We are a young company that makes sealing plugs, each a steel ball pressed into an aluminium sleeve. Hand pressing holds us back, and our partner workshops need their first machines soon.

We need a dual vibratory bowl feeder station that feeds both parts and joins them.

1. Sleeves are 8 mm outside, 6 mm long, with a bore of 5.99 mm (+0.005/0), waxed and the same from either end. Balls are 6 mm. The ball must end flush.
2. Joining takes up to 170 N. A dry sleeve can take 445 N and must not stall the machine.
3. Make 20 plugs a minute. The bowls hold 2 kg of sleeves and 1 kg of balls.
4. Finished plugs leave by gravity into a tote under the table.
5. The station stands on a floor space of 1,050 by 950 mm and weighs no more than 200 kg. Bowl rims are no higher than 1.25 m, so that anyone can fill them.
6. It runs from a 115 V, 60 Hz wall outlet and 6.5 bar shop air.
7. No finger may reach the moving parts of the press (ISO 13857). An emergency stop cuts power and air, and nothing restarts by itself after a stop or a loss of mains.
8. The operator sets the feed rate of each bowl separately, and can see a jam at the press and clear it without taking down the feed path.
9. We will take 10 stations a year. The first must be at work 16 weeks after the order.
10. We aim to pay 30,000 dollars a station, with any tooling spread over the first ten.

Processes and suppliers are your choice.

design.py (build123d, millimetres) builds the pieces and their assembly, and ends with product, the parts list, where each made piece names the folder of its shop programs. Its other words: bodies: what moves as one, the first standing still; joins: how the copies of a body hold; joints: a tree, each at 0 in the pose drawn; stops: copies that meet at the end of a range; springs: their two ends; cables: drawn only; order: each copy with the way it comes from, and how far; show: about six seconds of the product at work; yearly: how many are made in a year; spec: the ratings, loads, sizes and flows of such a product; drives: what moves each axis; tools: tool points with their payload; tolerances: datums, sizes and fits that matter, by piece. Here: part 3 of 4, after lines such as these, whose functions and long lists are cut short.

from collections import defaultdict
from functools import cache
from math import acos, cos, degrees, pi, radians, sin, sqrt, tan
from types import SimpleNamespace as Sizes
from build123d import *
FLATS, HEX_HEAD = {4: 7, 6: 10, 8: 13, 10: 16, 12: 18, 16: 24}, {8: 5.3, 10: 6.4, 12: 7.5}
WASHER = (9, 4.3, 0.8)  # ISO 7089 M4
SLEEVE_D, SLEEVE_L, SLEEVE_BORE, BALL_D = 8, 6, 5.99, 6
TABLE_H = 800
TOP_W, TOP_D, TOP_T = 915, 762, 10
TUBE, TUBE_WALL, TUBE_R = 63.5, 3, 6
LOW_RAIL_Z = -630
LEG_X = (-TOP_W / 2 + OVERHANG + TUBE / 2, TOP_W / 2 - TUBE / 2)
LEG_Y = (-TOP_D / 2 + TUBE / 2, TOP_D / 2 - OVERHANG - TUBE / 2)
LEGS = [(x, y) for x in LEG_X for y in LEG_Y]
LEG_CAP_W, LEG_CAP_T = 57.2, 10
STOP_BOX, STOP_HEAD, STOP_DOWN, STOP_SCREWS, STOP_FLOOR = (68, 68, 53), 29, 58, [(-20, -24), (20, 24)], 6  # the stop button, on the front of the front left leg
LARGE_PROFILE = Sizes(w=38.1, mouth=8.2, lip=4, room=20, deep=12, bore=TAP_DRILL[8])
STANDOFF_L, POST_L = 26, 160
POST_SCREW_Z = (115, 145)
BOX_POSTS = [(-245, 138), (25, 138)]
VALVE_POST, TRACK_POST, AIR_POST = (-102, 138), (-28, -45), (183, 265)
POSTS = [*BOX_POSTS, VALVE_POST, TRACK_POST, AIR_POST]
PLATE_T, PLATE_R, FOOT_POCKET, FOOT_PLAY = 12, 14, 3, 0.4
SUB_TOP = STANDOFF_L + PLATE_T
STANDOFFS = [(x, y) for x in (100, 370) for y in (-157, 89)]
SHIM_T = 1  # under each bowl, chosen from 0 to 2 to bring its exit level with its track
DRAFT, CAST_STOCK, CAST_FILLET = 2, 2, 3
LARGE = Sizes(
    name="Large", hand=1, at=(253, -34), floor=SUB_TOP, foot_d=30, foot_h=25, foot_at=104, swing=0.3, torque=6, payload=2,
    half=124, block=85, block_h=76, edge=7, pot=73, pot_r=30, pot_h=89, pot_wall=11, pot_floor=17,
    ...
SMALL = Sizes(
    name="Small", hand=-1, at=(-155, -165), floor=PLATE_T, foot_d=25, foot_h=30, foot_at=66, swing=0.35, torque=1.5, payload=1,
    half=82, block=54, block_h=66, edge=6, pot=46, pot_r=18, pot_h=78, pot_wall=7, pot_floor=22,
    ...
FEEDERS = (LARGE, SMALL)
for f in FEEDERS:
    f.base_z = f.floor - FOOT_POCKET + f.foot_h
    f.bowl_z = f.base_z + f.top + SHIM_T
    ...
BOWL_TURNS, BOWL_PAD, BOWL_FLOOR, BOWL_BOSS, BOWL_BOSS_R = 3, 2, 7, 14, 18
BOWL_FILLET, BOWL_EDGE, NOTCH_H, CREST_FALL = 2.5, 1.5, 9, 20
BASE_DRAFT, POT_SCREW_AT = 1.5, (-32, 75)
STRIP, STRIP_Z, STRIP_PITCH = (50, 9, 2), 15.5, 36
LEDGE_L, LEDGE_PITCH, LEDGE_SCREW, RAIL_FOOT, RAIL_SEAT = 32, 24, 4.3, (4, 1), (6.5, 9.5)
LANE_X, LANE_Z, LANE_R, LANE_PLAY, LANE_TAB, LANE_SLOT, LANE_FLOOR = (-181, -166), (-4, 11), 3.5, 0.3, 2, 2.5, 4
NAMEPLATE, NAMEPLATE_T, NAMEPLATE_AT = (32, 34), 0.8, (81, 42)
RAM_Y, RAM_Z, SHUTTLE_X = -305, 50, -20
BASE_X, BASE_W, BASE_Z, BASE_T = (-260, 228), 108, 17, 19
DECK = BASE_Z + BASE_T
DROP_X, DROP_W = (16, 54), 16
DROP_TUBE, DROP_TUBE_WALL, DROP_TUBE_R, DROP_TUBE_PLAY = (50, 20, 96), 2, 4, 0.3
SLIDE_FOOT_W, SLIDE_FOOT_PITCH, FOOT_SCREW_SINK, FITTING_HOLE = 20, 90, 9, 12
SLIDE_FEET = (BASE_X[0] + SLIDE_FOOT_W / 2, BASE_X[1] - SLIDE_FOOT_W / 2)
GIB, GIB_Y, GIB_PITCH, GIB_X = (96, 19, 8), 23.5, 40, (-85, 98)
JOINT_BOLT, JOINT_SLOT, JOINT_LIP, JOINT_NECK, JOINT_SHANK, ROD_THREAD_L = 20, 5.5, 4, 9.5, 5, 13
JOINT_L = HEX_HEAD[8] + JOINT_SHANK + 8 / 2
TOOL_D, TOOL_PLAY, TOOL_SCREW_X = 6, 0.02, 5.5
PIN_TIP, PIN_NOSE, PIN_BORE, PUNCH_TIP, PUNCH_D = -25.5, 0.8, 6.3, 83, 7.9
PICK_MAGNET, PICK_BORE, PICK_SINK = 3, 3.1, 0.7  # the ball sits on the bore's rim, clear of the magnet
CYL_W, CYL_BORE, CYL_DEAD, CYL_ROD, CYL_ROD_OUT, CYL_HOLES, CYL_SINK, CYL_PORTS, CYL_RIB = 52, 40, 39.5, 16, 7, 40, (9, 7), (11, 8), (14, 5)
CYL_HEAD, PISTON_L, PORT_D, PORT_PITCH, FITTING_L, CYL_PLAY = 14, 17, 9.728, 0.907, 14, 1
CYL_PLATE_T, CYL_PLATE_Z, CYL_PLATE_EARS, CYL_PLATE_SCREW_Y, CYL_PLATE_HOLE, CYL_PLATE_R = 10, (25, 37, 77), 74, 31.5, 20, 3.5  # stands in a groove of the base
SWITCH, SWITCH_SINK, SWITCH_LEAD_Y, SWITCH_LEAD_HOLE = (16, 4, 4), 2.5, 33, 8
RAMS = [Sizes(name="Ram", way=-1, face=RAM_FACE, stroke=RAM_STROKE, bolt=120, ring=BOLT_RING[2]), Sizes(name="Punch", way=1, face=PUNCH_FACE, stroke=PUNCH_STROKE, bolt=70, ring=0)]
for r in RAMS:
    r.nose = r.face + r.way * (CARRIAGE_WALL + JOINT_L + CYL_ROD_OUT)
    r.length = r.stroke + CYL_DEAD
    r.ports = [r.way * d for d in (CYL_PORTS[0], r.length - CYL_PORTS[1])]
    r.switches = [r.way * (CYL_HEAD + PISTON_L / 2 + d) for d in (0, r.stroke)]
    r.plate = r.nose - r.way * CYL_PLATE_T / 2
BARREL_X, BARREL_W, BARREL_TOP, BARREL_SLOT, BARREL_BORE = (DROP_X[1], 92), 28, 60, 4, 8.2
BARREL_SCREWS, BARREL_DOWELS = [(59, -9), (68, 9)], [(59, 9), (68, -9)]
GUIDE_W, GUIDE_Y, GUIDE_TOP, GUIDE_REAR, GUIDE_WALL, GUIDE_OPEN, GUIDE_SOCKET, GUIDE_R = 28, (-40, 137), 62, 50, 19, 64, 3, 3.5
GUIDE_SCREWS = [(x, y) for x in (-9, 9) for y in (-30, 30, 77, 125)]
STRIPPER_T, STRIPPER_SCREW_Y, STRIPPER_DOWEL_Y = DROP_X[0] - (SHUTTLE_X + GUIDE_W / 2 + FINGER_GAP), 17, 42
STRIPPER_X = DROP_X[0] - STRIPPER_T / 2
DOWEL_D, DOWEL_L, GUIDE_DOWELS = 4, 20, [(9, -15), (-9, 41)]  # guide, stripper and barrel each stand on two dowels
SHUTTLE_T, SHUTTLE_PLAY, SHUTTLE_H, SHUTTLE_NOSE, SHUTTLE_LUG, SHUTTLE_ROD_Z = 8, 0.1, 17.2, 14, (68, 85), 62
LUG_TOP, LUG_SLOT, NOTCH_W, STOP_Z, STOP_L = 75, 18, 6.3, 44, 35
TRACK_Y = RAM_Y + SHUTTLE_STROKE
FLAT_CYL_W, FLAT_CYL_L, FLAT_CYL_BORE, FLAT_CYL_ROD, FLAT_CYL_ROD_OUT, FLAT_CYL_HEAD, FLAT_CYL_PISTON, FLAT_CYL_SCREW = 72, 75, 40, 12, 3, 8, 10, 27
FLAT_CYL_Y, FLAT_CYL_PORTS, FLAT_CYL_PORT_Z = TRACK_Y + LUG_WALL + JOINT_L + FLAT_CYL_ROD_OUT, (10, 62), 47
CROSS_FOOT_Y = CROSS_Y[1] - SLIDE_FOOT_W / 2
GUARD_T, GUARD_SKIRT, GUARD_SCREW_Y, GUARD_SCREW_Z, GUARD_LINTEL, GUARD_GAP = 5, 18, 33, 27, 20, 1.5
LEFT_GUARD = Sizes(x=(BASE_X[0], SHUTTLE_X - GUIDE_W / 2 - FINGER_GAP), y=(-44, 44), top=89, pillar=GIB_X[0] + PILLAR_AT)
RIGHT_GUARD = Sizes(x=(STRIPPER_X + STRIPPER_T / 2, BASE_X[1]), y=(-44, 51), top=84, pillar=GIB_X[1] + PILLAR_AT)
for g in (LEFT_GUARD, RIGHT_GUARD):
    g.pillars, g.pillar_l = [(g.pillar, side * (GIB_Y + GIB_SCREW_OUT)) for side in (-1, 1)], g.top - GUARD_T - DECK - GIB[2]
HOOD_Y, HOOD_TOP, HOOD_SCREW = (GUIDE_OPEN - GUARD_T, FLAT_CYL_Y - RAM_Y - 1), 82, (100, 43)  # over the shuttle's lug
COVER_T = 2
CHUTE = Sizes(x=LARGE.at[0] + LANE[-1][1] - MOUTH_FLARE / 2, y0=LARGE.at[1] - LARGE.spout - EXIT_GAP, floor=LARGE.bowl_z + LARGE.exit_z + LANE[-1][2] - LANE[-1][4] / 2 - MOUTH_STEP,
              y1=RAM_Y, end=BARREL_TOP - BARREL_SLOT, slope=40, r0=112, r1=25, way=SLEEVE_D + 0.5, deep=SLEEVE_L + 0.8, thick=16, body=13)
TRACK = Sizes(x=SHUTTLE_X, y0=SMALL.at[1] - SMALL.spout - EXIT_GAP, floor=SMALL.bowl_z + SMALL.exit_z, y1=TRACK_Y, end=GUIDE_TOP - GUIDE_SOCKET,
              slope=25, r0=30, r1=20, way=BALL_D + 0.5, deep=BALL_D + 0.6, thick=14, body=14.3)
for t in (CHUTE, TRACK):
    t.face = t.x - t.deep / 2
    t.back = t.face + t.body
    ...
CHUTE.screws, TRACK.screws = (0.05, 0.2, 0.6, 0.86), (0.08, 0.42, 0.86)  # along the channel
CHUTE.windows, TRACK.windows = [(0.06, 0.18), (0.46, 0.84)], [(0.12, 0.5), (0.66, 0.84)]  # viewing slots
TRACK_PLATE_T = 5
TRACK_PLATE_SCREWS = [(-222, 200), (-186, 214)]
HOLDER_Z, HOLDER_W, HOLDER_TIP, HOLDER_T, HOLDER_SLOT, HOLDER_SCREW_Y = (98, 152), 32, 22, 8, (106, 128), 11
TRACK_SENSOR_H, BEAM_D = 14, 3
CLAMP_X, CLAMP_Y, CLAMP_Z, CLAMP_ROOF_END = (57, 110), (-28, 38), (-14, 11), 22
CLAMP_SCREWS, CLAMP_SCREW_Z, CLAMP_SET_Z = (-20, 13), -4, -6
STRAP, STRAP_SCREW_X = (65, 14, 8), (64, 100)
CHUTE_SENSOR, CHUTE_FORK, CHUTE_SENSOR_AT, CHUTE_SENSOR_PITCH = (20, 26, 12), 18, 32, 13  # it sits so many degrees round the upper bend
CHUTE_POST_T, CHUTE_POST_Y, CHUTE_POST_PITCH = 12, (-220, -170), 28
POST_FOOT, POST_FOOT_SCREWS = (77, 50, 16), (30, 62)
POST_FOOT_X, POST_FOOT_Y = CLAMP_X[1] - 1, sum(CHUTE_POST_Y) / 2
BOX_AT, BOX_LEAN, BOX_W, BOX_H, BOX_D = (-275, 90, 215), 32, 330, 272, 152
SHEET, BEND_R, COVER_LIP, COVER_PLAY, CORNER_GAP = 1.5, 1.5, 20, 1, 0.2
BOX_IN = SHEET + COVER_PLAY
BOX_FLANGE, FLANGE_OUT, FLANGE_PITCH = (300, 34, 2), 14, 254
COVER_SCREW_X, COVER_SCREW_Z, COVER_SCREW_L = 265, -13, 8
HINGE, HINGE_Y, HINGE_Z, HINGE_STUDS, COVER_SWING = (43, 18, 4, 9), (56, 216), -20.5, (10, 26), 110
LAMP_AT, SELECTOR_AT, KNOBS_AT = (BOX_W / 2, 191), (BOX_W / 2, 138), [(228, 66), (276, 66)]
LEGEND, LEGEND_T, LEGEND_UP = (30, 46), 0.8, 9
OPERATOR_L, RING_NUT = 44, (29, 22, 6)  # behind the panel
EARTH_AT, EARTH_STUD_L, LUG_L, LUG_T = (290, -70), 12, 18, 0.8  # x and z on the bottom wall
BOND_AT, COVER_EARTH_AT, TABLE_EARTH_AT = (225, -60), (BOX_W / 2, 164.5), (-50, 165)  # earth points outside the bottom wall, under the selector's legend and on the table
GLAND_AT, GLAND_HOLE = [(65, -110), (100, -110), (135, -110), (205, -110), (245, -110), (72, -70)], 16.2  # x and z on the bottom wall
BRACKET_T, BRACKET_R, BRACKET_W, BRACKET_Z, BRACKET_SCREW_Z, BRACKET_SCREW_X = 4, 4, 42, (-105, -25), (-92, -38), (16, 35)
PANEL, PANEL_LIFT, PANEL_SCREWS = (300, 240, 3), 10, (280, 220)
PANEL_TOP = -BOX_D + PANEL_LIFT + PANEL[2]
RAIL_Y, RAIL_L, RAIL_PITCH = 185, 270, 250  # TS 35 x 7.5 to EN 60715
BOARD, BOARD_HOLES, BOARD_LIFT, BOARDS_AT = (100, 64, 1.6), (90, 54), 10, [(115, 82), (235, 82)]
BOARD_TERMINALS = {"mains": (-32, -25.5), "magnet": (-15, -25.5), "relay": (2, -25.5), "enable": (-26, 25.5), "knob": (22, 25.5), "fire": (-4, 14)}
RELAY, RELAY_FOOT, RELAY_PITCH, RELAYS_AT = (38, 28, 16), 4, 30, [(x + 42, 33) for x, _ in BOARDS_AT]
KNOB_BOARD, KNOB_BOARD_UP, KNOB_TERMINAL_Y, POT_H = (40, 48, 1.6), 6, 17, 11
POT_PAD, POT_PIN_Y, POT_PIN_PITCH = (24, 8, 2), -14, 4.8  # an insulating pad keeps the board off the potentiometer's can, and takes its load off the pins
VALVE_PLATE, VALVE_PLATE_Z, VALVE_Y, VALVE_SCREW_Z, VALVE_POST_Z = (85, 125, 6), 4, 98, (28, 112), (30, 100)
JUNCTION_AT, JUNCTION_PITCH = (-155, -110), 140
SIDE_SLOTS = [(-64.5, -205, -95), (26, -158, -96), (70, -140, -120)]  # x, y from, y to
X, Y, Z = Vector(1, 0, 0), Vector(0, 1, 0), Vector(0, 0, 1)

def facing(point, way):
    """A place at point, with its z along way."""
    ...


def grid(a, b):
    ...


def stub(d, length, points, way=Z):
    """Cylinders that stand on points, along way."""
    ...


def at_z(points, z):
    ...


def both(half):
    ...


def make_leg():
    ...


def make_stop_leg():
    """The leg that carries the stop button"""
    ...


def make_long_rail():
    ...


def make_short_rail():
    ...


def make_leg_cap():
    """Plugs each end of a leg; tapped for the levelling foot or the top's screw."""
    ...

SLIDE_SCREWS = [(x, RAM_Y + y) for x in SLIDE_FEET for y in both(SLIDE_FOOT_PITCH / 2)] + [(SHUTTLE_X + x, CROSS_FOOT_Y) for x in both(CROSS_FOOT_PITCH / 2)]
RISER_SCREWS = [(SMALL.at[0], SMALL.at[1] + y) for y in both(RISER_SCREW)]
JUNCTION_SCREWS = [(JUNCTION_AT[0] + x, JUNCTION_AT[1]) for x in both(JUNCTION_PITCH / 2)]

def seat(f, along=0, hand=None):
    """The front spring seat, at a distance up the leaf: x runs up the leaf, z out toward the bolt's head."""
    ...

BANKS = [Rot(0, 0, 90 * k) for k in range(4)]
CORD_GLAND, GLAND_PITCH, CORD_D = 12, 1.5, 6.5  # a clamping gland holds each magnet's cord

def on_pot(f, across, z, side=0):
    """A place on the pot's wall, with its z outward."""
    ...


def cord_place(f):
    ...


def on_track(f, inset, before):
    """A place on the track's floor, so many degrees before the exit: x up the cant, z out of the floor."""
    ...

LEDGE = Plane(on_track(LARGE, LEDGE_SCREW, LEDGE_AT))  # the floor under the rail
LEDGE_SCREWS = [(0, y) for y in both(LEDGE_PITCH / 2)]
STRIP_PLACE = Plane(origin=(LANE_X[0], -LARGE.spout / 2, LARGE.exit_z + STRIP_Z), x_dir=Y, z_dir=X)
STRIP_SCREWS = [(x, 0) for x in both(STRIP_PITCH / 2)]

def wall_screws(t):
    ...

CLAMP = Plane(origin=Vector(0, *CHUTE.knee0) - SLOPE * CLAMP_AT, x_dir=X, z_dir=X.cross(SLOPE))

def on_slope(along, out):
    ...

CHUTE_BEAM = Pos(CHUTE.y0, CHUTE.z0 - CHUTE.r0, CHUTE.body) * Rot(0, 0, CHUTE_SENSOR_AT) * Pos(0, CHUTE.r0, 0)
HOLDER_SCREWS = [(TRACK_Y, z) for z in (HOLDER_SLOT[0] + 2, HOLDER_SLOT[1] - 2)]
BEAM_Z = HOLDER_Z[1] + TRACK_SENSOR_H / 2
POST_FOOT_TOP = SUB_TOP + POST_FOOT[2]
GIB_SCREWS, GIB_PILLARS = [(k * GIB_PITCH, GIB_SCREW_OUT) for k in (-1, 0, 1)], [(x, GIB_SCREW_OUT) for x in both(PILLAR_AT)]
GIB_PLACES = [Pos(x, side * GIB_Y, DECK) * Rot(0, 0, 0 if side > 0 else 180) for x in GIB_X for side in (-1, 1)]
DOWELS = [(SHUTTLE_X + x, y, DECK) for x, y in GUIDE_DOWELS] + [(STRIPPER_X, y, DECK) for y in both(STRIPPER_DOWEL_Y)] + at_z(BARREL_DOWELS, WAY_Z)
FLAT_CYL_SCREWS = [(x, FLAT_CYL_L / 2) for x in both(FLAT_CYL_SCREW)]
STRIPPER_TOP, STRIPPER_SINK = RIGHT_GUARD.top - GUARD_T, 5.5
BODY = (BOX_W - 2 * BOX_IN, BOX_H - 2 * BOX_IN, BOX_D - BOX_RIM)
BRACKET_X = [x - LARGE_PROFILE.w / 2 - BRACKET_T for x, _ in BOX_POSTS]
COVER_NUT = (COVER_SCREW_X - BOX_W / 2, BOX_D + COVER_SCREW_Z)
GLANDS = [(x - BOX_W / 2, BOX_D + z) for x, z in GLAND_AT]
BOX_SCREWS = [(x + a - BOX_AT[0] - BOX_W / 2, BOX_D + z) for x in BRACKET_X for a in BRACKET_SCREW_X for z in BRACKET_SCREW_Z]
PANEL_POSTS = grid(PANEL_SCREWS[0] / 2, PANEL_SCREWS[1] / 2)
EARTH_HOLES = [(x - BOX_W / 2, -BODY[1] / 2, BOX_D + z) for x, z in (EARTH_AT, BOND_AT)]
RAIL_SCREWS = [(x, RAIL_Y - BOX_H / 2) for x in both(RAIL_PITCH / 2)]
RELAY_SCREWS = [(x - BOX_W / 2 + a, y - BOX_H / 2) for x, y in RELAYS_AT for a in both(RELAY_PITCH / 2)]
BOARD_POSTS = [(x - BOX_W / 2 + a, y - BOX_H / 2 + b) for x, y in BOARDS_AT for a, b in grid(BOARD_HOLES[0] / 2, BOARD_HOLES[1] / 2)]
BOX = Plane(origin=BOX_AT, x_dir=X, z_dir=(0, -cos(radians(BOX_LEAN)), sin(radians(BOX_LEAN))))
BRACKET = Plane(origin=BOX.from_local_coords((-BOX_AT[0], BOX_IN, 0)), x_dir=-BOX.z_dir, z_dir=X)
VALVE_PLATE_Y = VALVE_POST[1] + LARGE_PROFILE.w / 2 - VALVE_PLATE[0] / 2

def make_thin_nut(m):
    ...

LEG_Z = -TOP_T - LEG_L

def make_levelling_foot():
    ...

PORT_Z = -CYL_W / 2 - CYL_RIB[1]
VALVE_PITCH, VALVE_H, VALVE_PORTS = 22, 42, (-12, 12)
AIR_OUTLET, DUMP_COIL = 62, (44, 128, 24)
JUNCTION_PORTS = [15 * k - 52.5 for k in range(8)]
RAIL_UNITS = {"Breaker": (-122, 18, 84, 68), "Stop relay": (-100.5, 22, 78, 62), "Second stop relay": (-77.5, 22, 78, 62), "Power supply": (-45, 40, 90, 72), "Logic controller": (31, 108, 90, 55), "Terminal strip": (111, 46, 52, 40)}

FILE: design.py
def make_mains_plug():
    """NEMA 5-15P."""
    with BuildPart() as plug:
        with BuildSketch(Plane.YZ):
            RectangleRounded(26, 24, 7)
        extrude(amount=32)
        stub(11, 16, [(0, 0, 0)], -X)
        with Locations(*[(40, y, 3) for y in both(6.35)]):
            Box(16, 1.5, 6.3)
        stub(4.8, 19, [(32, 0, -7)], X)
    return plug.part


def make_sleeve():
    with BuildPart() as sleeve:
        Cylinder(SLEEVE_D / 2, SLEEVE_L)
        Hole(SLEEVE_BORE / 2)
        chamfer(sleeve.edges().filter_by(GeomType.CIRCLE), 0.3)
    return sleeve.part


def make_ball():
    with BuildPart() as ball:
        Sphere(BALL_D / 2)
    return ball.part


# ---- Where each copy goes, in the order of assembly

TABLE = Pos(0, 0, TABLE_H)
SLIDE = Pos(0, RAM_Y, 0)
places, bodies, joins, benches = defaultdict(list), defaultdict(list), [], [[]]


def add_copies(piece, where, body=None):
    names = []
    for place in where if isinstance(where, list) else [where]:
        places[piece].append(TABLE * place)
        names.append(f"{piece}-{len(places[piece])}")
    bodies[body or "frame"] += names
    return names


def step(names, way, travel):
    benches[-1].append({"put": names, "from": list(way), "travel": travel} if benches[-1] else {"put": names})
    return names


def put(piece, where, way=Z, travel=60, body=None):
    return step(add_copies(piece, where, body), way, travel)


def screws(m, length, points, out=Z, kind="Cap", body=None, travel=None):
    return put(f"{kind} screw M{m}x{length}", [facing(p, out) for p in points], out, travel or length + 2, body)


def begin():
    benches.append([])


def finish(name, way=Z, travel=100):
    """What was built aside since begin() goes on as a group."""
    steps = benches.pop()
    first = not any("put" in s for s in benches[-1])
    benches[-1] += [{"group": name, "steps": steps}, {"put": ["@" + name]} if first else {"put": ["@" + name], "from": list(way), "travel": travel}]


def join(names, other, how):
    joins.extend([name, other, how] for name in names)


def lying(x):
    """Stands a piece up that was built lying down, with its underside at x."""
    return Location(Plane(origin=(x, 0, 0), x_dir=Y, z_dir=X))


def spot(frame, *point):
    return (frame * Pos(*point)).position


def earth_stud(place, sheet, way, body=None):
    """A stud pressed through the sheet along way, with its toothed washer, lug and nut."""
    join(put("Earth stud", place, -way, 15, body), sheet, "press")
    for piece, z in (("Lock washer", SHEET), ("Earth lug", SHEET + LUG_T), ("Earth nut", SHEET + 2 * LUG_T)):
        put(piece, place * Pos(0, 0, z), way, 15, body)


def rod_bolt(cylinder, out, body):
    """The bolt and lock nut of a floating joint, in a rod that stands so far out."""
    along = Plane(cylinder).x_dir
    begin()
    put("Rod bolt", cylinder * Pos(HEX_HEAD[8] - JOINT_L - out, 0, 0) * Rot(0, -90, 0), body=body)
    put("Lock nut M8", cylinder * Pos(-out, 0, 0) * Rot(0, -90, 0), along, JOINT_BOLT, body)
    finish(f"{body} joint", -along, JOINT_BOLT)


def washered(length, points, out=Z, kind="Button"):
    """M4 screws on washers, which spread their load on acrylic."""
    put("Washer", [facing(p, out) for p in points], out, 10)
    screws(4, length, [Vector(p) + out * WASHER[2] for p in points], out, kind)


# The frame is MIG welded, then painted
begin()
legs = step(add_copies("Stop leg", Pos(*LEGS[0], LEG_Z)) + add_copies("Leg", [Pos(x, y, LEG_Z) for x, y in LEGS[1:]]), Z, 0)
for z, way in ((-TOP_T - LEG_CAP_T, Z), (LEG_Z, -Z)):
    for cap, leg in zip(put("Leg cap", [Pos(x, y, z) for x, y in LEGS], way, 20), legs):
        join([cap], leg, "weld")
for z, sides in ((-TOP_T - TUBE / 2, (0, 1)), (LOW_RAIL_Z, (1,))):
    for k in sides:
        rail = put("Long rail", Location(Plane(origin=(LEG_X[0] + TUBE / 2, LEG_Y[k], z), x_dir=Y, z_dir=X)), Y * (2 * k - 1), 80)
        join([legs[k], legs[k + 2]], rail[0], "weld")
    for k in (0, 1):
        rail = put("Short rail", Location(Plane(origin=(LEG_X[k], LEG_Y[0] + TUBE / 2, z), x_dir=X, z_dir=Y)), X * (2 * k - 1), 80)
        join([legs[2 * k], legs[2 * k + 1]], rail[0], "weld")
begin()
put("Levelling foot", [Pos(x, y, -TABLE_H) for x, y in LEGS])
put("Lock nut M10", [Pos(x, y, LEG_Z - 5) for x, y in LEGS], Z, 40)
finish("levelling feet", -Z, 35)
finish("frame")

begin()
put("Table top", Pos())
join(put("Drop tube", Pos(sum(DROP_X) / 2, RAM_Y, BASE_Z - 1 - DROP_TUBE[2]), -Z, 40), "Table top-1", "weld")
finish("top")
put("Top screw", [Pos(x, y, 0) for x, y in LEGS], Z, 30)
TABLE_EARTH = Pos(*TABLE_EARTH_AT, 0) * Rot(0, 0, -90)
put("Lock washer", TABLE_EARTH, Z, 10)
put("Earth lug", TABLE_EARTH * Pos(0, 0, LUG_T), Z, 10)
screws(4, 8, [(*TABLE_EARTH_AT, 2 * LUG_T)], Z, "Button")
put("Post", [Pos(x, y, 0) for x, y in POSTS])
screws(8, 30, at_z(POSTS, -TOP_T), -Z)
put("Junction box", Pos(*JUNCTION_AT, -TOP_T) * Rot(180, 0, 0), -Z, 100)
screws(4, 25, at_z(JUNCTION_SCREWS, -TOP_T - 18), -Z)
STOP = Pos(LEG_X[0], -TOP_D / 2, -STOP_DOWN) * Rot(90, 0, 0)
step(add_copies("Stop box", STOP) + add_copies("Stop button", STOP * Pos(0, 0, STOP_BOX[2])), -Y, 20)
screws(4, 12, [spot(STOP, x, y, STOP_FLOOR) for x, y in STOP_SCREWS], -Y, travel=STOP_BOX[2] + 10)
put("Standoff", [Pos(x, y, 0) for x, y in STANDOFFS])
put("Sub plate", Pos(0, 0, STANDOFF_L))
screws(5, 40, at_z(STANDOFFS, SUB_TOP - 5.5))
put("Riser plate", Pos(*SMALL.at, 0))
screws(6, 12, at_z(RISER_SCREWS, PLATE_T - 6.5))

# The slide is built on a bench. Each rod's bolt is set to bring its tool to length, and locked.
put("Slide foot", [Pos(x, RAM_Y, 0) * Rot(0, 0, 90 + 90 * r.way) for x, r in zip(SLIDE_FEET, RAMS)])
put("Cross foot", Pos(SHUTTLE_X, CROSS_FOOT_Y, 0) * Rot(0, 0, 90))
begin()
put("Slide base", SLIDE)
join(put("Dowel", [SLIDE * Pos(x, y, z - DOWEL_L / 2) for x, y, z in DOWELS], Z, 20), "Slide base-1", "press")
put("Stripper", SLIDE * Pos(STRIPPER_X, 0, 0))
screws(5, 50, [(STRIPPER_X, RAM_Y + y, STRIPPER_TOP - STRIPPER_SINK) for y in both(STRIPPER_SCREW_Y)])
put("Barrel", SLIDE)
screws(4, 40, [(x, RAM_Y + y, BARREL_TOP) for x, y in BARREL_SCREWS])
CROSS = SLIDE * Pos(SHUTTLE_X, 0, 0)
FLAT_CYL = Pos(SHUTTLE_X, FLAT_CYL_Y, SHUTTLE_ROD_Z) * Rot(0, 0, 90)
put("Cross plate", CROSS, Y)
begin()
put("Shuttle guide", CROSS)
STOP_TIP = RAM_Y - SHUTTLE_NOSE
screws(6, STOP_L, [(SHUTTLE_X, STOP_TIP - STOP_L, STOP_Z)], -Y, "Set")
put("Lock nut M6", facing((SHUTTLE_X, RAM_Y + GUIDE_Y[0], STOP_Z), -Y), -Y, 20)
finish("guide")
screws(5, 40, [(SHUTTLE_X + x, RAM_Y + y, GUIDE_TOP) for x, y in GUIDE_SCREWS if y < GUIDE_OPEN])
screws(5, 25, [(SHUTTLE_X + x, RAM_Y + y, GUIDE_REAR) for x, y in GUIDE_SCREWS if y > GUIDE_OPEN])
begin()
step(add_copies("Shuttle cylinder", FLAT_CYL) + add_copies("Shuttle rod", FLAT_CYL, "shuttle"), Z, 0)
rod_bolt(FLAT_CYL, FLAT_CYL_ROD_OUT, "shuttle")
put("Shuttle", Pos(0, TRACK_Y, 0) * lying(SHUTTLE_X - SHUTTLE_T / 2), X, 20, "shuttle")
flat_switches = [FLAT_CYL * Pos(x, FLAT_CYL_W / 2 - SWITCH_SINK, RAM_Z - SHUTTLE_ROD_Z) * Rot(-90, 0, 0) for x in FLAT_CYL_PORTS]
join(put("Cylinder switch", flat_switches, -X, 20), "Shuttle cylinder-1", "clamp")
finish("cross slide", Y, 220)
screws(6, 30, [(SHUTTLE_X + x, FLAT_CYL_Y + y, BASE_Z) for x, y in FLAT_CYL_SCREWS], -Z)
begin()
roof = put("Hood top", CROSS * Pos(0, sum(HOOD_Y) / 2, HOOD_TOP - GUARD_T))[0]
walls = put("Hood side", [CROSS * lying(x) for x in (-GUIDE_W / 2 - GUARD_T, GUIDE_W / 2)], -Z)
join(walls, roof, "glue")
join([roof, *walls], put("Hood end", CROSS * Pos(0, GUIDE_OPEN, (GUIDE_TOP + HOOD_TOP - GUARD_T) / 2) * Rot(90, 0, 0), -Y)[0], "glue")
finish("hood")
for side in (-1, 1):
    screws(4, 12, [spot(CROSS, side * (GUIDE_W / 2 + GUARD_T), *HOOD_SCREW)], X * side)

for r in RAMS:
    body, turn = r.name.lower(), Rot(0, 0, 90 - 90 * r.way)
    begin()
    put("Carriage", Pos(r.face, RAM_Y, 0) * turn, body=body)
    tool = put("Ram pin" if r.way < 0 else "Punch", facing((r.face, RAM_Y, RAM_Z), X * -r.way), X * -r.way, 20, body)[0]
    if r.way < 0:
        join(put("Pick magnet", facing((PIN_TIP - PICK_SINK - PICK_MAGNET, RAM_Y, RAM_Z), X), X, 10, body), tool, "glue")
    screws(4, 6, [(r.face + r.way * TOOL_SCREW_X, RAM_Y, RAM_Z + (TOOL_D - TOOL_PLAY) / 2 + 6)], Z, "Set", body)
    finish(body, X * r.way, 240)
    begin()
    cylinder = Pos(r.nose, RAM_Y, RAM_Z) * turn
    step(add_copies(f"{r.name} cylinder", cylinder) + add_copies(f"{r.name} rod", cylinder, body), Z, 0)
    switches = [Pos(r.nose + x, RAM_Y + CYL_W / 2 - SWITCH_SINK, RAM_Z) * Rot(-90, 0, 0) for x in r.switches]
    join(put("Cylinder switch", switches, Y, 20), f"{r.name} cylinder-1", "clamp")
    put("Air fitting", [facing((r.nose + x, RAM_Y, RAM_Z + PORT_Z), -Z) for x in r.ports], -Z, 30)
    rod_bolt(cylinder, CYL_ROD_OUT, body)
    put("Cylinder plate", Pos(r.plate, RAM_Y, 0), X * -r.way, 30)
    heads = [spot(cylinder, r.length - CYL_SINK[1], y, z) for y, z in grid(CYL_HOLES / 2, CYL_HOLES / 2)]
    if r.ring:
        put("Bolt ring", [facing(p, X * r.way) for p in heads], X * r.way, 20)
    screws(5, r.bolt, [p + X * (r.way * r.ring) for p in heads], X * r.way)
    finish(f"{body} cylinder", Z, 60)
    screws(5, 20, [(r.plate, RAM_Y + y, CYL_PLATE_Z[1]) for y in both(CYL_PLATE_SCREW_Y)])
put("Gib", [SLIDE * place for place in GIB_PLACES])
screws(5, 20, [spot(SLIDE * place, x, y, GIB[2]) for place in GIB_PLACES for x, y in GIB_SCREWS])
put("Long pillar", [SLIDE * Pos(p) for p in at_z(LEFT_GUARD.pillars, DECK + GIB[2])], Z, 10)
put("Short pillar", [SLIDE * Pos(p) for p in at_z(RIGHT_GUARD.pillars, DECK + GIB[2])], Z, 10)
finish("slide")
screws(6, 35, at_z(SLIDE_SCREWS, DECK - FOOT_SCREW_SINK))

begin()
put("Post foot", Pos(POST_FOOT_X, POST_FOOT_Y, SUB_TOP))
put("Chute post", lying(CLAMP_X[1]))
screws(6, 20, [(CLAMP_X[1] + CHUTE_POST_T / 2, POST_FOOT_Y + y, SUB_TOP + 6.5) for y in both(CHUTE_POST_PITCH / 2)], -Z)
finish("chute post")
screws(6, 25, [(POST_FOOT_X + x, POST_FOOT_Y, POST_FOOT_TOP) for x in POST_FOOT_SCREWS])

# Each drive is built and tuned aside, then set into its pockets. All its screws and feet, and the screws in the bowl, go in with thread locker.
for f in FEEDERS:
    f.frame, f.body, n = Pos(*f.at, f.base_z), f"{f.name.lower()} bowl", f.name
    begin()
    put(f"{n} base", f.frame)
    screws(f.jack, 30, [spot(f.frame, x, y, f.plate_z - 30) for x, y in f.jack_screws], -Z, "Set")
    begin()
    put(f"{n} magnet plate", f.frame * Pos(0, 0, f.plate_z))
    step(add_copies(f"{n} magnet", f.frame * Pos(0, 0, f.magnet_z)) + add_copies(f"{n} armature", f.frame * Pos(0, 0, f.armature_z), f.body), Z, 60)
    screws(f.magnet_screw, 16, [spot(f.frame, x, y, f.plate_z) for x, y in grid(*f.magnet_at)], -Z)
    finish(f"{n.lower()} magnet")
    screws(f.jack, f.pull_l, [spot(f.frame, x, y, 0) for x, y in f.clamp_screws], -Z)
    put("Cord gland", f.frame * cord_place(f), Plane(cord_place(f)).z_dir, 12)
    if f is LARGE:
        put("Pot screw", f.frame * on_pot(f, *POT_SCREW_AT), Plane(on_pot(f, *POT_SCREW_AT)).z_dir, 12)
    put(f"{n} cross", f.frame, body=f.body)
    screws(f.jack, 35 if f is LARGE else 25, [spot(f.frame, x, y, f.top - f.jack - 1) for x, y in grid(*f.armature_at)], body=f.body)
    f.leaves = []
    for turn in BANKS:
        low, high = [f.frame * turn * seat(f, along).location for along in (f.low_bolt, f.low_bolt + f.span)]
        out, outward = Plane(low).z_dir, Plane(turn).y_dir * -1
        for kind, t, under in (("tuning leaf", f.tuning_t, 0), ("leaf", f.leaf_t, f.spacer_t + f.tuning_t)):
            for end, body in ((low, None), (high, f.body)):
                put(f"{n} spacer", end * Pos(0, 0, under), outward, 60, body)
            name = put(f"{n} {kind}", low * Pos(0, 0, under + f.spacer_t), outward, 60)[0]
            f.leaves.append((name, *[spot(end, 0, 0, under + f.spacer_t + t / 2) for end in (low, high)]))
        for end, length, body in zip((low, high), f.bolt_l, (None, f.body)):
            put(f"{n} clamp", end * Pos(0, 0, f.stack), outward, 60, body)
            screws(f.bolt, length, [spot(end, 0, 0, f.stack + f.clamp_t)], out, body=body)
    feet = put(f"{n} rubber foot", [f.frame * Pos(x, y, 0) for x, y in grid(f.foot_at, f.foot_at)], -Z, 20)
    join(feet, "Sub plate-1" if f is LARGE else "Riser plate-1", "rests")
    if f is LARGE:
        wall = Pos(NAMEPLATE_AT[0], NAMEPLATE_AT[1] * tan(radians(BASE_DRAFT)) - f.half, NAMEPLATE_AT[1]) * Rot(90 - BASE_DRAFT, 0, 0)
        join(put("Nameplate", f.frame * wall, -Y, 20), "Large base-1", "glue")
    finish(f"{n.lower()} drive", Z, 200)
    f.bowl = Pos(*f.at, f.bowl_z)
    put(f"{n} shim", f.bowl * Pos(0, 0, -SHIM_T), Z, 20, f.body)
    begin()
    put(f"{n} bowl", f.bowl, body=f.body)
    if f is LARGE:
        strip, ledge = f.bowl * STRIP_PLACE.location * Pos(0, 0, LANE_TAB), f.bowl * LEDGE.location
        put("Twist", f.bowl * Pos(0, 0, f.exit_z), Z, 40, f.body)
        put("Exit strip", strip, X, 10, f.body)
        screws(3, 8, [spot(strip, x, y, STRIP[2]) for x, y in STRIP_SCREWS], X, "Button", f.body)
        put("Narrowing rail", ledge, Z, 40, f.body)
        screws(3, 14, [spot(ledge, *p) + Z * RAIL_SEAT[1] for p in LEDGE_SCREWS], Z, "Button", f.body)
    finish(f.body, Z, 150)
    put(f"Wedge washer M{f.bowl_bolt}", f.bowl * Pos(0, 0, BOWL_BOSS), Z, 120, f.body)
    put(f"Bowl bolt M{f.bowl_bolt}", f.bowl * Pos(0, 0, BOWL_BOSS + f.washer[2]), Z, 140, f.body)


def on_post(post, heights, side):
    """T-nuts go into a post's slot from above."""
    lip = LARGE_PROFILE.w / 2 - LARGE_PROFILE.lip
    for z in heights:
        put("T nut", Location(Plane(origin=(post[0] + side * lip, post[1], z), x_dir=Y, z_dir=X * side)), Z, POST_L - z + 10)


def post_screws(post, heights, side, thick, length):
    screws(6, length, [(post[0] + side * (LARGE_PROFILE.w / 2 + thick), post[1], z) for z in heights], X * side)


# The tracks
on_post(TRACK_POST, POST_SCREW_Z, 1)
begin()
put("Track", lying(TRACK.face))
put("Track cover", lying(TRACK.face), -X, 20)
screws(2, 6, [(TRACK.face - COVER_T, y, z) for y, z in wall_screws(TRACK)], -X)
put("Sensor holder", lying(TRACK.back), X, 20)
screws(3, 14, [(TRACK.back + HOLDER_T, y, z) for y, z in HOLDER_SCREWS], X, "Button")
put("Track sensor", lying(TRACK.face), X, 40)
screws(3, 20, [(TRACK.back + HOLDER_T / 2, TRACK_Y + y, HOLDER_Z[1] + TRACK_SENSOR_H) for y in both(HOLDER_SCREW_Y)])
put("Track plate", lying(TRACK.back), X, 30)
screws(5, 12, [(TRACK.back + TRACK_PLATE_T, y, z) for y, z in TRACK_PLATE_SCREWS], X)
finish("track", Z, 250)
post_screws(TRACK_POST, POST_SCREW_Z, 1, TRACK_PLATE_T, 12)

begin()
put("Chute", lying(CHUTE.face))
put("Chute cover", lying(CHUTE.face), -X, 20)
screws(2, 6, [(CHUTE.face - COVER_T, y, z) for y, z in wall_screws(CHUTE)], -X)
SENSOR = lying(CHUTE.face) * CHUTE_BEAM
put("Chute sensor", SENSOR, X, 20)
screws(3, 16, [spot(SENSOR, x, 0, CHUTE_SENSOR[2]) for x in both(CHUTE_SENSOR_PITCH / 2)], X)
put("Chute clamp", CLAMP.location, CLAMP.z_dir, 40)
screws(5, 16, [(CHUTE.face - COVER_T - 16, *on_slope(y, CLAMP_SET_Z)) for y in CLAMP_SCREWS], -X, "Set")
STRAP_PLACE = CLAMP.location * Pos(0, CLAMP_Y[1] - STRAP[1] / 2, CHUTE.thick / 2)
put("Chute strap", STRAP_PLACE, CLAMP.z_dir, 30)
screws(4, 12, [spot(STRAP_PLACE, x, 0, STRAP[2] - 3.5) for x in STRAP_SCREW_X], CLAMP.z_dir)
finish("chute", Z, 260)
screws(6, 20, [(CLAMP_X[1] + CHUTE_POST_T, *on_slope(y, CLAMP_SCREW_Z)) for y in CLAMP_SCREWS], X)

# The guards go on after the tracks, and come off before them
for g, side, out in ((LEFT_GUARD, "Left", -X), (RIGHT_GUARD, "Right", X)):
    middle, under = sum(g.x) / 2, g.top - GUARD_T
    begin()
    top = put(f"{side} guard top", SLIDE * Pos(0, 0, under))[0]
    walls = put(f"{side} guard side", [Pos(middle, RAM_Y + y, (DECK + under) / 2) * Rot(90, 0, 0) for y in (g.y[0] + GUARD_T, g.y[1])], -Z)
    end_x = g.x[0] - GUARD_T if g is LEFT_GUARD else g.x[1]
    end = put(f"{side} guard end", SLIDE * lying(end_x), out)[0]
    join([*walls, end], top, "glue")
    join(walls, end, "glue")
    if g is LEFT_GUARD:
        lintel = put("Guard lintel", Pos(0, RAM_Y, under - GUARD_LINTEL / 2) * lying(g.x[1] - GUARD_T), X)[0]
        join([top, *walls], lintel, "glue")
    finish(f"{side.lower()} guard", *((Z, 70) if g is LEFT_GUARD else (X, 220)))
    washered(16, [(end_x + (GUARD_T if g is RIGHT_GUARD else 0), RAM_Y + y, GUARD_SCREW_Z) for y in both(GUARD_SCREW_Y)], out, "Cap")
    washered(12, [(x, RAM_Y + y, g.top) for x, y in g.pillars])
put("Press lid", SLIDE * Pos(0, 0, STRIPPER_TOP), -Y, 110)
washered(12, [(STRIPPER_X, RAM_Y + y, RIGHT_GUARD.top) for y in both(GUARD_SCREW_Y)])

# Air
VALVE_FACE = VALVE_POST[0] - LARGE_PROFILE.w / 2 - VALVE_PLATE[2]
VALVES = Location(Plane(origin=(VALVE_FACE, VALVE_Y, sum(VALVE_SCREW_Z) / 2), x_dir=-Y, z_dir=-X))
AIR = Location(Plane(origin=(AIR_POST[0] - LARGE_PROFILE.w / 2, AIR_POST[1], 0), x_dir=-Y, z_dir=-X))
on_post(VALVE_POST, VALVE_POST_Z, -1)
begin()
put("Valve plate", Pos(0, VALVE_PLATE_Y, VALVE_PLATE_Z + VALVE_PLATE[1] / 2) * lying(VALVE_FACE))
put("Valve manifold", VALVES, -X)
screws(4, 20, [(VALVE_FACE - 16, VALVE_Y, z) for z in VALVE_SCREW_Z], -X)
finish("valves", Z, 170)
post_screws(VALVE_POST, VALVE_POST_Z, -1, VALVE_PLATE[2], 16)
on_post(AIR_POST, POST_SCREW_Z, -1)
put("Air unit", AIR, -X)
post_screws(AIR_POST, POST_SCREW_Z, -1, 3, 12)

# The control box
for post, x in zip(BOX_POSTS, BRACKET_X):
    on_post(post, POST_SCREW_Z, -1)
    put("Box bracket", Pos(x, 0, 0) * BRACKET.location, Z, 120)
    post_screws(post, POST_SCREW_Z, -1, BRACKET_T, 12)
FRONT = BOX.location
BACK = FRONT * Pos(BOX_W / 2, BOX_H / 2, -BOX_D)
BOX_UP, BOX_OUT = BOX.y_dir, BOX.z_dir
begin()
put("Box body", BACK)
flanges = [BACK * Rot(0, 0, turn) * Pos(0, (BODY[1] - BOX_FLANGE[1]) / 2 + FLANGE_OUT, -BOX_FLANGE[2]) for turn in (0, 180)]
join(put("Box flange", flanges, -BOX_OUT, 20), "Box body-1", "weld")
for side in (-1, 1):
    nut = facing(spot(BACK, COVER_NUT[0], side * (BODY[1] / 2 - SHEET), COVER_NUT[1]), BOX_UP * -side)
    join(put("Clinch nut", nut, BOX_UP * -side, 10), "Box body-1", "press")
HINGES = [FRONT * Pos(-HINGE[3] / 2, y, HINGE_Z) * Rot(0, -90, 0) for y in HINGE_Y]


def on_hinges(side, out):
    """The places of the studs in the box (-1) or the cover (1), so far out from the leaves' undersides."""
    return [hinge * Pos(side * HINGE_STUDS[0], y, out - HINGE[3] / 2) for hinge in HINGES for y in both(HINGE_STUDS[1] / 2)]


join(put("Hinge stud", on_hinges(-1, -BOX_IN - SHEET), X, 15), "Box body-1", "press")
join(put("Panel standoff", [BACK * Pos(x, y, 0) for x, y in PANEL_POSTS], -BOX_OUT, 15), "Box body-1", "press")
EARTH = Location(Plane(origin=spot(BACK, *EARTH_HOLES[0]), x_dir=-X, z_dir=BOX_UP))
BOND = Location(Plane(origin=spot(BACK, *EARTH_HOLES[1]) + BOX_UP * SHEET, x_dir=BOX_OUT, z_dir=-BOX_UP))
earth_stud(EARTH, "Box body-1", BOX_UP)
earth_stud(BOND, "Box body-1", -BOX_UP)
put("Cable gland", [facing(spot(BACK, x, -BODY[1] / 2, z), -BOX_UP) for x, z in GLANDS], -BOX_UP, 15)
put("Gland nut", [Location(Plane(origin=spot(BACK, x, SHEET - BODY[1] / 2, z), x_dir=BOX_OUT, z_dir=BOX_UP)) for x, z in GLANDS], BOX_UP, 10)
begin()
PANEL_PLACE = BACK * Pos(0, 0, PANEL_LIFT)
put("Back panel", PANEL_PLACE)
join(put("Board standoff", [PANEL_PLACE * Pos(x, y, 0) for x, y in BOARD_POSTS], -BOX_OUT, 15), "Back panel-1", "press")
join(put("Clinch nut", [facing(spot(PANEL_PLACE, x, y, 0), -BOX_OUT) for x, y in RAIL_SCREWS], -BOX_OUT, 10), "Back panel-1", "press")
RAIL = FRONT * Pos(BOX_W / 2, RAIL_Y, PANEL_TOP)
put("Mounting rail", RAIL, BOX_OUT, 20)
screws(4, 6, [spot(PANEL_PLACE, x, y, PANEL[2] + 1) for x, y in RAIL_SCREWS], BOX_OUT, "Button")
for name, (x, *_) in sorted(RAIL_UNITS.items(), key=lambda unit: -unit[1][0]):
    join(put(name, RAIL * Pos(x, 0, 0), -X, x + RAIL_L), "Mounting rail-1", "clamp")
BOARD_Z = -BOX_D + PANEL_LIFT + BOARD_LIFT
for piece, (x, y) in zip(("Small feeder board", "Feeder board"), BOARDS_AT):
    put(piece, FRONT * Pos(x, y, BOARD_Z), BOX_OUT, 40)
screws(3, 8, [spot(PANEL_PLACE, x, y, BOARD_LIFT + BOARD[2]) for x, y in BOARD_POSTS], BOX_OUT, "Button")
put("Solid state relay", [FRONT * Pos(x, y, PANEL_TOP) for x, y in RELAYS_AT], BOX_OUT, 20)
screws(3, 8, [spot(PANEL_PLACE, x, y, PANEL[2] + RELAY_FOOT) for x, y in RELAY_SCREWS], BOX_OUT, "Button")
finish("back panel", BOX_OUT, 160)
screws(4, 12, [spot(PANEL_PLACE, x, y, PANEL[2]) for x, y in PANEL_POSTS], BOX_OUT, "Button")
finish("control box", BOX_UP, 200)
benches[-1].append({"put": add_copies("Button screw M4x6", [facing(spot(BACK, x, SHEET - BODY[1] / 2, z), BOX_UP) for x, z in BOX_SCREWS]), "path": [list(BOX_UP * 18), list(BOX_OUT * 120)]})

begin()
put("Box cover", FRONT * Pos(BOX_W / 2, BOX_H / 2, 0) * Rot(0, 180, 0), body="cover")
join(put("Hinge stud", on_hinges(1, -SHEET), X, 15, "cover"), "Box cover-1", "press")
COVER_EARTH = Location(Plane(origin=spot(FRONT, *COVER_EARTH_AT, 0), x_dir=-X, z_dir=-BOX_OUT))
earth_stud(COVER_EARTH, "Box cover-1", -BOX_OUT, "cover")
put("Lamp", FRONT * Pos(*LAMP_AT, 0), BOX_OUT, 50, "cover")
put("Selector legend", FRONT * Pos(SELECTOR_AT[0], SELECTOR_AT[1] + LEGEND_UP, 0), BOX_OUT, 10, "cover")
SELECTOR = FRONT * Pos(*SELECTOR_AT, LEGEND_T)
step(add_copies("Selector", SELECTOR, "cover") + add_copies("Selector knob", SELECTOR, "selector"), BOX_OUT, 50)
put("Ring nut", [FRONT * Pos(*p, -SHEET - RING_NUT[2]) for p in (LAMP_AT, SELECTOR_AT)], -BOX_OUT, OPERATOR_L, "cover")
KNOBS = {"small knob": KNOBS_AT[0], "large knob": KNOBS_AT[1]}
for body, (x, y) in KNOBS.items():
    place = FRONT * Pos(x, y, -SHEET)
    begin()
    pot, shaft = step(add_copies("Potentiometer", place, "cover") + add_copies("Potentiometer shaft", place, body), Z, 0)
    pad = put("Insulating pad", place * Pos(0, 0, -POT_H - POT_PAD[2]), -BOX_OUT, 20, "cover")
    board = put("Knob board", place * Pos(0, KNOB_BOARD_UP, -POT_H - POT_PAD[2]) * Rot(0, 180, 0), -BOX_OUT, 20, "cover")
    join([pot, *board], pad[0], "glue")
    join(board, pot, "solder")
    finish(body + " board", -BOX_OUT, 40)
    put("Knob legend", FRONT * Pos(x, y + LEGEND_UP, 0), BOX_OUT, 30, "cover")
    put("Potentiometer nut", FRONT * Pos(x, y, LEGEND_T), BOX_OUT, 30, "cover")
    join(put("Knob", place, BOX_OUT, 20, body), shaft, "press")
finish("cover", BOX_OUT, 70)
put("Hinge packer", [hinge * Pos(-HINGE_STUDS[0], 0, -HINGE[3] / 2 - BOX_IN) * Rot(0, 0, 90) for hinge in HINGES], -X, 15)
for hinge in HINGES:
    step(add_copies("Box hinge leaf", hinge) + add_copies("Cover hinge leaf", hinge, "cover"), -X, 15)
for side, body in ((-1, None), (1, "cover")):
    put("Hinge nut", on_hinges(side, HINGE[2]), -X, 15, body)
COVER_SCREWS = {name: (spot(BACK, COVER_NUT[0], side * BOX_H / 2, COVER_NUT[1]), BOX_UP * side) for name, side in (("lower cover screw", -1), ("upper cover screw", 1))}
for body, (point, out) in COVER_SCREWS.items():
    screws(4, COVER_SCREW_L, [point], out, "Button", body)
PLUG_AT = Vector(262, 232, 12)
join(put("Mains plug", Pos(PLUG_AT) * Rot(0, 0, 180)), "Table top-1", "rests")

SLEEVE_ROWS, BALL_ROWS = [(0.17, 7), (0.3, 9), (1.05, 4), (1.33, 4), (0.9, 3), (2.08, 2), (1.87, 3)], [(0.06, 15), (0.27, 18), (0.52, 9), (1.14, 7), (1.27, 15), (2.27, 13)]
GROOVE = radians(90 + DRAFT - SMALL.cant)
for piece, f, rows, spacing, inset, lift in (("Sleeve", LARGE, SLEEVE_ROWS, 2 * SLEEVE_D, SLEEVE_D / 2 + BOWL_FILLET + 0.3, SLEEVE_L / 2),
                                             ("Ball", SMALL, BALL_ROWS, 1.5 * BALL_D, (BALL_D / 2 / tan(GROOVE / 2) + 0.1) * cos(radians(SMALL.cant)), BALL_D / 2)):
    lie = [on_track(f, inset, 360 * first + degrees(k * spacing / (f.r - f.step * first))) * Pos(0, 0, lift + 0.02) for first, count in rows for k in range(count)]
    lie = lie if f.hand > 0 else [Pos(-p.position.X, p.position.Y, p.position.Z) for p in lie]
    join(put(piece, [f.bowl * p for p in lie], Z, 120, f.body), f"{f.name} bowl-1", "rests")


# ---- Cables and tubes

def on_frame(point, way, body="frame"):
    return [body, [round(v, 2) for v in point], [round(v, 4) for v in way]]


def run(d, finish, *corners, on_cover=0):
    """A cable along straight lines, with a round bend at each corner; so many of its last corners are on the box's cover."""
    points = [Vector(c) + Z * TABLE_H for c in corners]
    ways = [(b - a).normalized() for a, b in zip(points, points[1:])]
    body = ["frame"] * (len(points) - on_cover) + ["cover"] * on_cover
    through = [(points[0], ways[0], body[0])]
    for k in range(1, len(points) - 1):
        room = min((points[k] - points[k - 1]).length / (1.02 if k == 1 else 2.04), (points[k + 1] - points[k]).length / (1.02 if k == len(points) - 2 else 2.04))
        lead = min(4 * d * tan(radians(ways[k - 1].get_angle(ways[k]) / 2)) + d, room)
        through += [(points[k] - ways[k - 1] * lead, ways[k - 1], body[k]), (points[k] + ways[k] * lead, ways[k], body[k])]
    through.append((points[-1], ways[-1], body[-1]))
    return {"d": d, "finish": finish, "through": [on_frame(*place) for place in through]}


def curve(*places):
    """The way of a cord that lies loose."""
    points = [Vector(p) + Z * TABLE_H for p in places]
    steps = [(b - a).normalized() for a, b in zip(points, points[1:])]
    return [on_frame(p, (a + b).normalized()) for p, a, b in zip(points, steps[:1] + steps, steps + steps[-1:])]


def in_box(*points):
    return [spot(FRONT, *p) for p in points]


GLAND_X = [x for x, _ in GLAND_AT]


def gland_way(k, out):
    """From a point so far outside gland k, to one inside the box."""
    return in_box((GLAND_X[k], -out, GLAND_AT[k][1]), (GLAND_X[k], 24, GLAND_AT[k][1]))


def cord_way(f, *radii):
    """Points in line with the gland in a pot."""
    return [spot(f.frame * cord_place(f), 0, 0, r - f.pot + f.cord_at[1] * tan(radians(BASE_DRAFT))) for r in radii]


def below(point, z):
    return point.X, point.Y, z


def terminal(name, across, side):
    """A rail unit's terminal, on its upper or lower face."""
    x, _, h, _ = RAIL_UNITS[name]
    return BOX_W / 2 + x + across, RAIL_Y + side * h / 2, PANEL_TOP + 26


def board_terminal(k, name):
    return BOARDS_AT[k][0] + BOARD_TERMINALS[name][0], BOARDS_AT[k][1] + BOARD_TERMINALS[name][1], BOARD_Z + BOARD[2]


def to_relay(k, name, across, z):
    """From a terminal of feeder board k, over the board, to the top of its relay."""
    a, (x, y) = board_terminal(k, name), RELAYS_AT[k]
    return in_box(a, (a[0], a[1], z), (x + across, y + 8, z), (x + across, y + 8, PANEL_TOP + RELAY[2]))


def loop_over(a, b, y):
    return in_box(a, (a[0], y, a[2]), (b[0], y, b[2]), b)


def to_board(a, b, y, z=-96):
    return in_box(a, (a[0], y, a[2]), (a[0], y, z + 16), (b[0], b[1], z + 16), b)


LOOM_X, LOOM_L, LOOM_Z = 20, 110, (-52, -20)  # the cover's leads run along the hinges, where they only twist as it swings


def to_cover(d, finish, k, inside, outside):
    """Lead k of the loom, from corners in the box to corners on the cover."""
    (_, y, z), x = inside[-1], LOOM_X + 4 * (k % 3)
    end, low, high = y + (LOOM_L if y < BOX_H / 2 else -LOOM_L), *[z - 4 * (k // 3) for z in LOOM_Z]
    return run(d, finish, *in_box(*inside, (x, y, low), (x, end, high), *outside), on_cover=len(outside) + 1)


def from_rail(a, y, z=LOOM_Z[0]):
    return [a, (a[0], y, a[2]), (a[0], y, z)]


def behind(x, y, z):
    """The last corners of a lead to a terminal behind the cover."""
    return [(x - 30, y, z - 14), (x, y, z - 14), (x, y, z)]


def to_strip(gland, across):
    """From inside a gland, over the boards, to the terminal strip."""
    end = terminal("Terminal strip", across, -1)
    return in_box((GLAND_X[gland], 52, -86), (end[0], 110, -86), (end[0], 138, -113), end)


def at_lug(place, lift, out=LUG_L):
    """A point in line with an earth lug's barrel."""
    return spot(place, out, 0, lift + LUG_T + 2.2)


BLACK, RED, BLUE, GREEN, GREY, AIR_TUBE = "black rubber", "red plastic", "blue plastic", "green plastic", "grey plastic", "light blue plastic"
HANK = [(310, 252, 22), (338, 294, 26), (372, 325, 20), (408, 352, 16), (438, 330, 15), (436, 290, 13), (396, 283, 13), (340, 284, 16), (284, 262, 18), (258, 268, 44), (274, 286, 62),
        (304, 287, 42), (340, 302, 14), (372, 325, 8), (411, 340, 5), (444, 320, 5), (438, 281, 5), (397, 279, 5), (340, 293, 5), (303, 276, 7), (276, 252, 30), (268, 260, 62),
        (289, 279, 78), (318, 278, 62), (353, 270, 38), (380, 258, 24), (393, 226, 6), (388, 180, 5), (352, 146, 5)]
TIE = [(350, 278, 36), (350, 276, 12), (346, 292, 2), (342, 311, 12), (344, 303, 34), (354, 282, 46), (373, 303, 70)]
mains = run(8, BLACK, (300, 150, 5), (80, 190, 5), (BOX_AT[0] + GLAND_X[4], 190, 5), *gland_way(4, 80), *to_strip(4, 10))
mains["through"][:0] = curve(PLUG_AT + X * 15, PLUG_AT + X * 16, *HANK, (300, 150, 5))[1:-1]
AIR_DROP, COIL_BEND, STOP_CORD = spot(AIR, AIR_OUTLET + 28, 81, 25), spot(AIR, *DUMP_COIL) + Z * 18, spot(STOP, 0, -STOP_BOX[1] / 2 - 18, STOP_BOX[2] / 2)

cables = [
    mains,
    {"d": 3, "finish": "white plastic", "through": curve(*TIE)},
    run(CORD_D, BLACK, *cord_way(LARGE, LARGE.coil[0] / 2, 124), (412, -20, 46), (396, 12, 12), (340, 20, 5), (40, 70, 5), (BOX_AT[0] + GLAND_X[3], 84, 5),
        *gland_way(3, 80), *to_strip(3, 2)),
    run(CORD_D, BLACK, *cord_way(SMALL, SMALL.coil[1] / 2, 108), (-160, -30, 4), (-150, 118, 4), (-168, 156, 40), *gland_way(1, 52), *to_strip(1, -6)),
    run(2.5, GREEN, at_lug(BOND, SHEET), at_lug(BOND, SHEET, 45), below(at_lug(BOND, SHEET, 45), at_lug(TABLE_EARTH, 0).Z), at_lug(TABLE_EARTH, 0)),
    run(6, GREY, (BOX_AT[0] + GLAND_X[2], VALVE_Y + 22, gland_way(2, 80)[0].Z), *gland_way(2, 80),
        *in_box((GLAND_X[2] + 15, 52, -90), (terminal("Logic controller", -20, -1)[0], 112, -90), (terminal("Logic controller", -20, -1)[0], 124, -113), terminal("Logic controller", -20, -1))),
    run(7, GREY, (JUNCTION_AT[0] - 55, JUNCTION_AT[1] + 15, -19), (JUNCTION_AT[0] - 55, 20, -19), (JUNCTION_AT[0] - 55, 55, -34), (JUNCTION_AT[0] - 55, VALVE_Y, -34), below(Vector(JUNCTION_AT[0] - 55, VALVE_Y), 30), *gland_way(0, 60),
        *in_box((GLAND_X[0], 52, -88), (terminal("Logic controller", -42, -1)[0], 108, -82), (terminal("Logic controller", -42, -1)[0], 122, -113), terminal("Logic controller", -42, -1))),
    run(6, AIR_TUBE, spot(AIR, AIR_OUTLET, 81, 25), AIR_DROP, below(AIR_DROP, 14), (VALVE_FACE - 12, AIR_DROP.Y, 14), (VALVE_FACE - 12, AIR_DROP.Y, 55), (VALVE_FACE - 12, VALVE_Y + 22, 55)),
    run(4, GREY, spot(AIR, *DUMP_COIL), COIL_BEND, (100, COIL_BEND.Y, COIL_BEND.Z), (100, COIL_BEND.Y, 4), (VALVE_FACE - 30, COIL_BEND.Y, 4), (VALVE_FACE - 30, COIL_BEND.Y, 48), (VALVE_FACE - 30, VALVE_Y + 25, 48)),
    run(5, GREY, STOP_CORD, below(STOP_CORD, -140), (LEG_X[0] - 44, STOP_CORD.Y, -140), (LEG_X[0] - 44, LEG_Y[0] + 60, -140), (LEG_X[0] + 60, LEG_Y[0] + 100, -100), (BOX_AT[0] + GLAND_X[5], 20, -40),
        below(gland_way(5, 62)[0], -40), *gland_way(5, 62), *in_box((50, 110, -84), (terminal("Stop relay", -4, -1)[0], 130, -113), terminal("Stop relay", -4, -1))),
]

# Two tubes from each valve to its cylinder, under the table
air_ports = [Vector(r.nose + x, RAM_Y, RAM_Z + PORT_Z - FITTING_L) for r in RAMS for x in r.ports] + [spot(FLAT_CYL, x, -FLAT_CYL_W / 2 - 10, FLAT_CYL_PORT_Z - SHUTTLE_ROD_Z - 10) for x in FLAT_CYL_PORTS]
for k, port in enumerate(air_ports):
    outlet = spot(VALVES, VALVE_PORTS[k % 2], (k // 2 - 1) * VALVE_PITCH, VALVE_H)
    drop, depth = outlet - X * (15 + 7 * (k // 2)), -80 - 5 * k
    cables.append(run(4, AIR_TUBE, outlet, drop, below(drop, depth), below(port, depth), port))

# A lead from each sensor to the junction box
leads = [[Vector(r.nose + x, RAM_Y + CYL_W / 2 - SWITCH_SINK + SWITCH[2], RAM_Z), Vector(r.nose + sum(r.ports) / 2 + r.way * beside, RAM_Y + SWITCH_LEAD_Y, RAM_Z)]
         for r in RAMS for x, beside in zip(r.switches, both(2))]
leads += [[p := spot(place, 0, 0, SWITCH[2]), Vector(SIDE_SLOTS[0][0] - 3, p.Y, p.Z)] for place in flat_switches]
leads += [[Vector(TRACK.face, TRACK_Y - 12, BEAM_Z), (-48, TRACK_Y - 12, 140), (-92, TRACK_Y - 10, 122), (-116, TRACK_Y - 8, 140), (-92, TRACK_Y - 8, 168), (-34, TRACK_Y + 4, 192), (-40, -214, 160), Vector(SIDE_SLOTS[0][0], -196, 120)],
          [spot(SENSOR, 0, -CHUTE_SENSOR[1] / 2, 6), (97, -136, 204), (108, -104, 198), (112, -100, 164), (106, -132, 160), (96, -164, 186), (80, -160, 160), Vector(SIDE_SLOTS[2][0], -130, 110)]]
leads = [leads[k] for k in (1, 0, 4, 5, 6, 7, 2, 3)]
for k, (lead, x) in enumerate(zip(leads, JUNCTION_PORTS)):
    port, depth = Vector(JUNCTION_AT[0] + x, JUNCTION_AT[1], -TOP_T - 26), -46 - 4 * k
    cables.append(run(3.2, BLACK, *lead, below(lead[-1], depth), below(port, depth), port))

# Wiring in the box. Wires that run together are one cable
OVER, BEHIND = RAIL_Y + 62, LEGEND_T - OPERATOR_L
cables += [
    run(2.5, BLACK, *loop_over(terminal("Terminal strip", -10, 1), terminal("Breaker", 0, 1), OVER + 8)),
    run(2.5, BLUE, *loop_over(terminal("Terminal strip", -18, 1), terminal("Power supply", 10, 1), OVER + 3)),
    run(2.5, GREEN, *in_box(terminal("Terminal strip", 18, -1), (terminal("Terminal strip", 18, -1)[0], 130, -113), (EARTH_AT[0] - 40, 100, EARTH_AT[1] - 16), (EARTH_AT[0] - 40, 30, EARTH_AT[1])),
        at_lug(EARTH, SHEET, 40), at_lug(EARTH, SHEET)),
    to_cover(2.5, GREEN, 0, from_rail(terminal("Terminal strip", 18, 1), OVER + 6), [BOX.to_local_coords(at_lug(COVER_EARTH, SHEET, out)) for out in (60, LUG_L)]),
    run(2.5, BLUE, *loop_over(terminal("Terminal strip", -2, 1), terminal("Stop relay", 0, 1), OVER + 12)),
    run(4, BLACK, *loop_over(terminal("Stop relay", -7, 1), terminal("Second stop relay", 7, 1), OVER)),
    run(4, RED, *loop_over(terminal("Logic controller", -32, 1), terminal("Second stop relay", 0, 1), OVER + 5)),
    to_cover(2.5, BLACK, 1, from_rail(terminal("Breaker", 0, -1), 122), behind(SELECTOR_AT[0] - 5, SELECTOR_AT[1] - 4, BEHIND)),
    to_cover(2.5, BLACK, 2, from_rail(terminal("Power supply", -10, -1), 118), behind(SELECTOR_AT[0] + 5, SELECTOR_AT[1], BEHIND)),
    to_cover(4, RED, 3, from_rail(terminal("Stop relay", 5, -1), 126), behind(SELECTOR_AT[0] - 3, SELECTOR_AT[1] + 5, BEHIND)),
    run(2.5, BLACK, *loop_over(terminal("Power supply", -10, 1), terminal("Stop relay", 7, 1), OVER - 4)),
    run(4, RED, *loop_over(terminal("Power supply", 0, 1), terminal("Logic controller", -44, 1), OVER)),
    to_cover(4, RED, 4, from_rail(terminal("Logic controller", -20, 1), OVER), behind(*LAMP_AT, -OPERATOR_L)),
]
for k, (x, y) in enumerate(KNOBS_AT):
    plug_y = y + KNOB_BOARD_UP + KNOB_TERMINAL_Y
    cables += [run(4, BLACK, *to_board(terminal("Second stop relay", 12 * k - 6, -1), board_terminal(k, "mains"), 132 - 6 * k)),
               run(4, RED, *to_board(terminal("Logic controller", 10 + 25 * k, -1), board_terminal(k, "enable"), 126)),
               run(4, BLACK, *to_board(terminal("Terminal strip", 6 * k - 20, -1), board_terminal(k, "magnet"), 128 - 6 * k)),
               run(4, BLACK, *to_relay(k, "relay", -8, -106)), run(2.5, RED, *to_relay(k, "fire", 8, -76)),
               to_cover(4, GREY, 5 + k, [board_terminal(k, "knob"), (*board_terminal(k, "knob")[:2], -62 - 6 * k)], [(SELECTOR_AT[0] - 50, plug_y + 6 * k, -28)] + behind(x, plug_y, -SHEET - POT_H - POT_PAD[2] - KNOB_BOARD[2]))]


def copies(name, piece):
    return [place * piece for place in places[name]]


if __name__ == "__main__":
    assembly = Compound(children=[
        *copies("Leg", make_leg()),  # Leg
        *copies("Stop leg", make_stop_leg()),  # Stop leg
        *copies("Leg cap", make_leg_cap()),  # Leg cap
        *copies("Long rail", make_long_rail()),  # Long rail
        *copies("Short rail", make_short_rail()),  # Short rail
        *copies("Levelling foot", make_levelling_foot()),  # Levelling foot
        *copies("Lock nut M10", make_thin_nut(10)),  # Lock nut M10
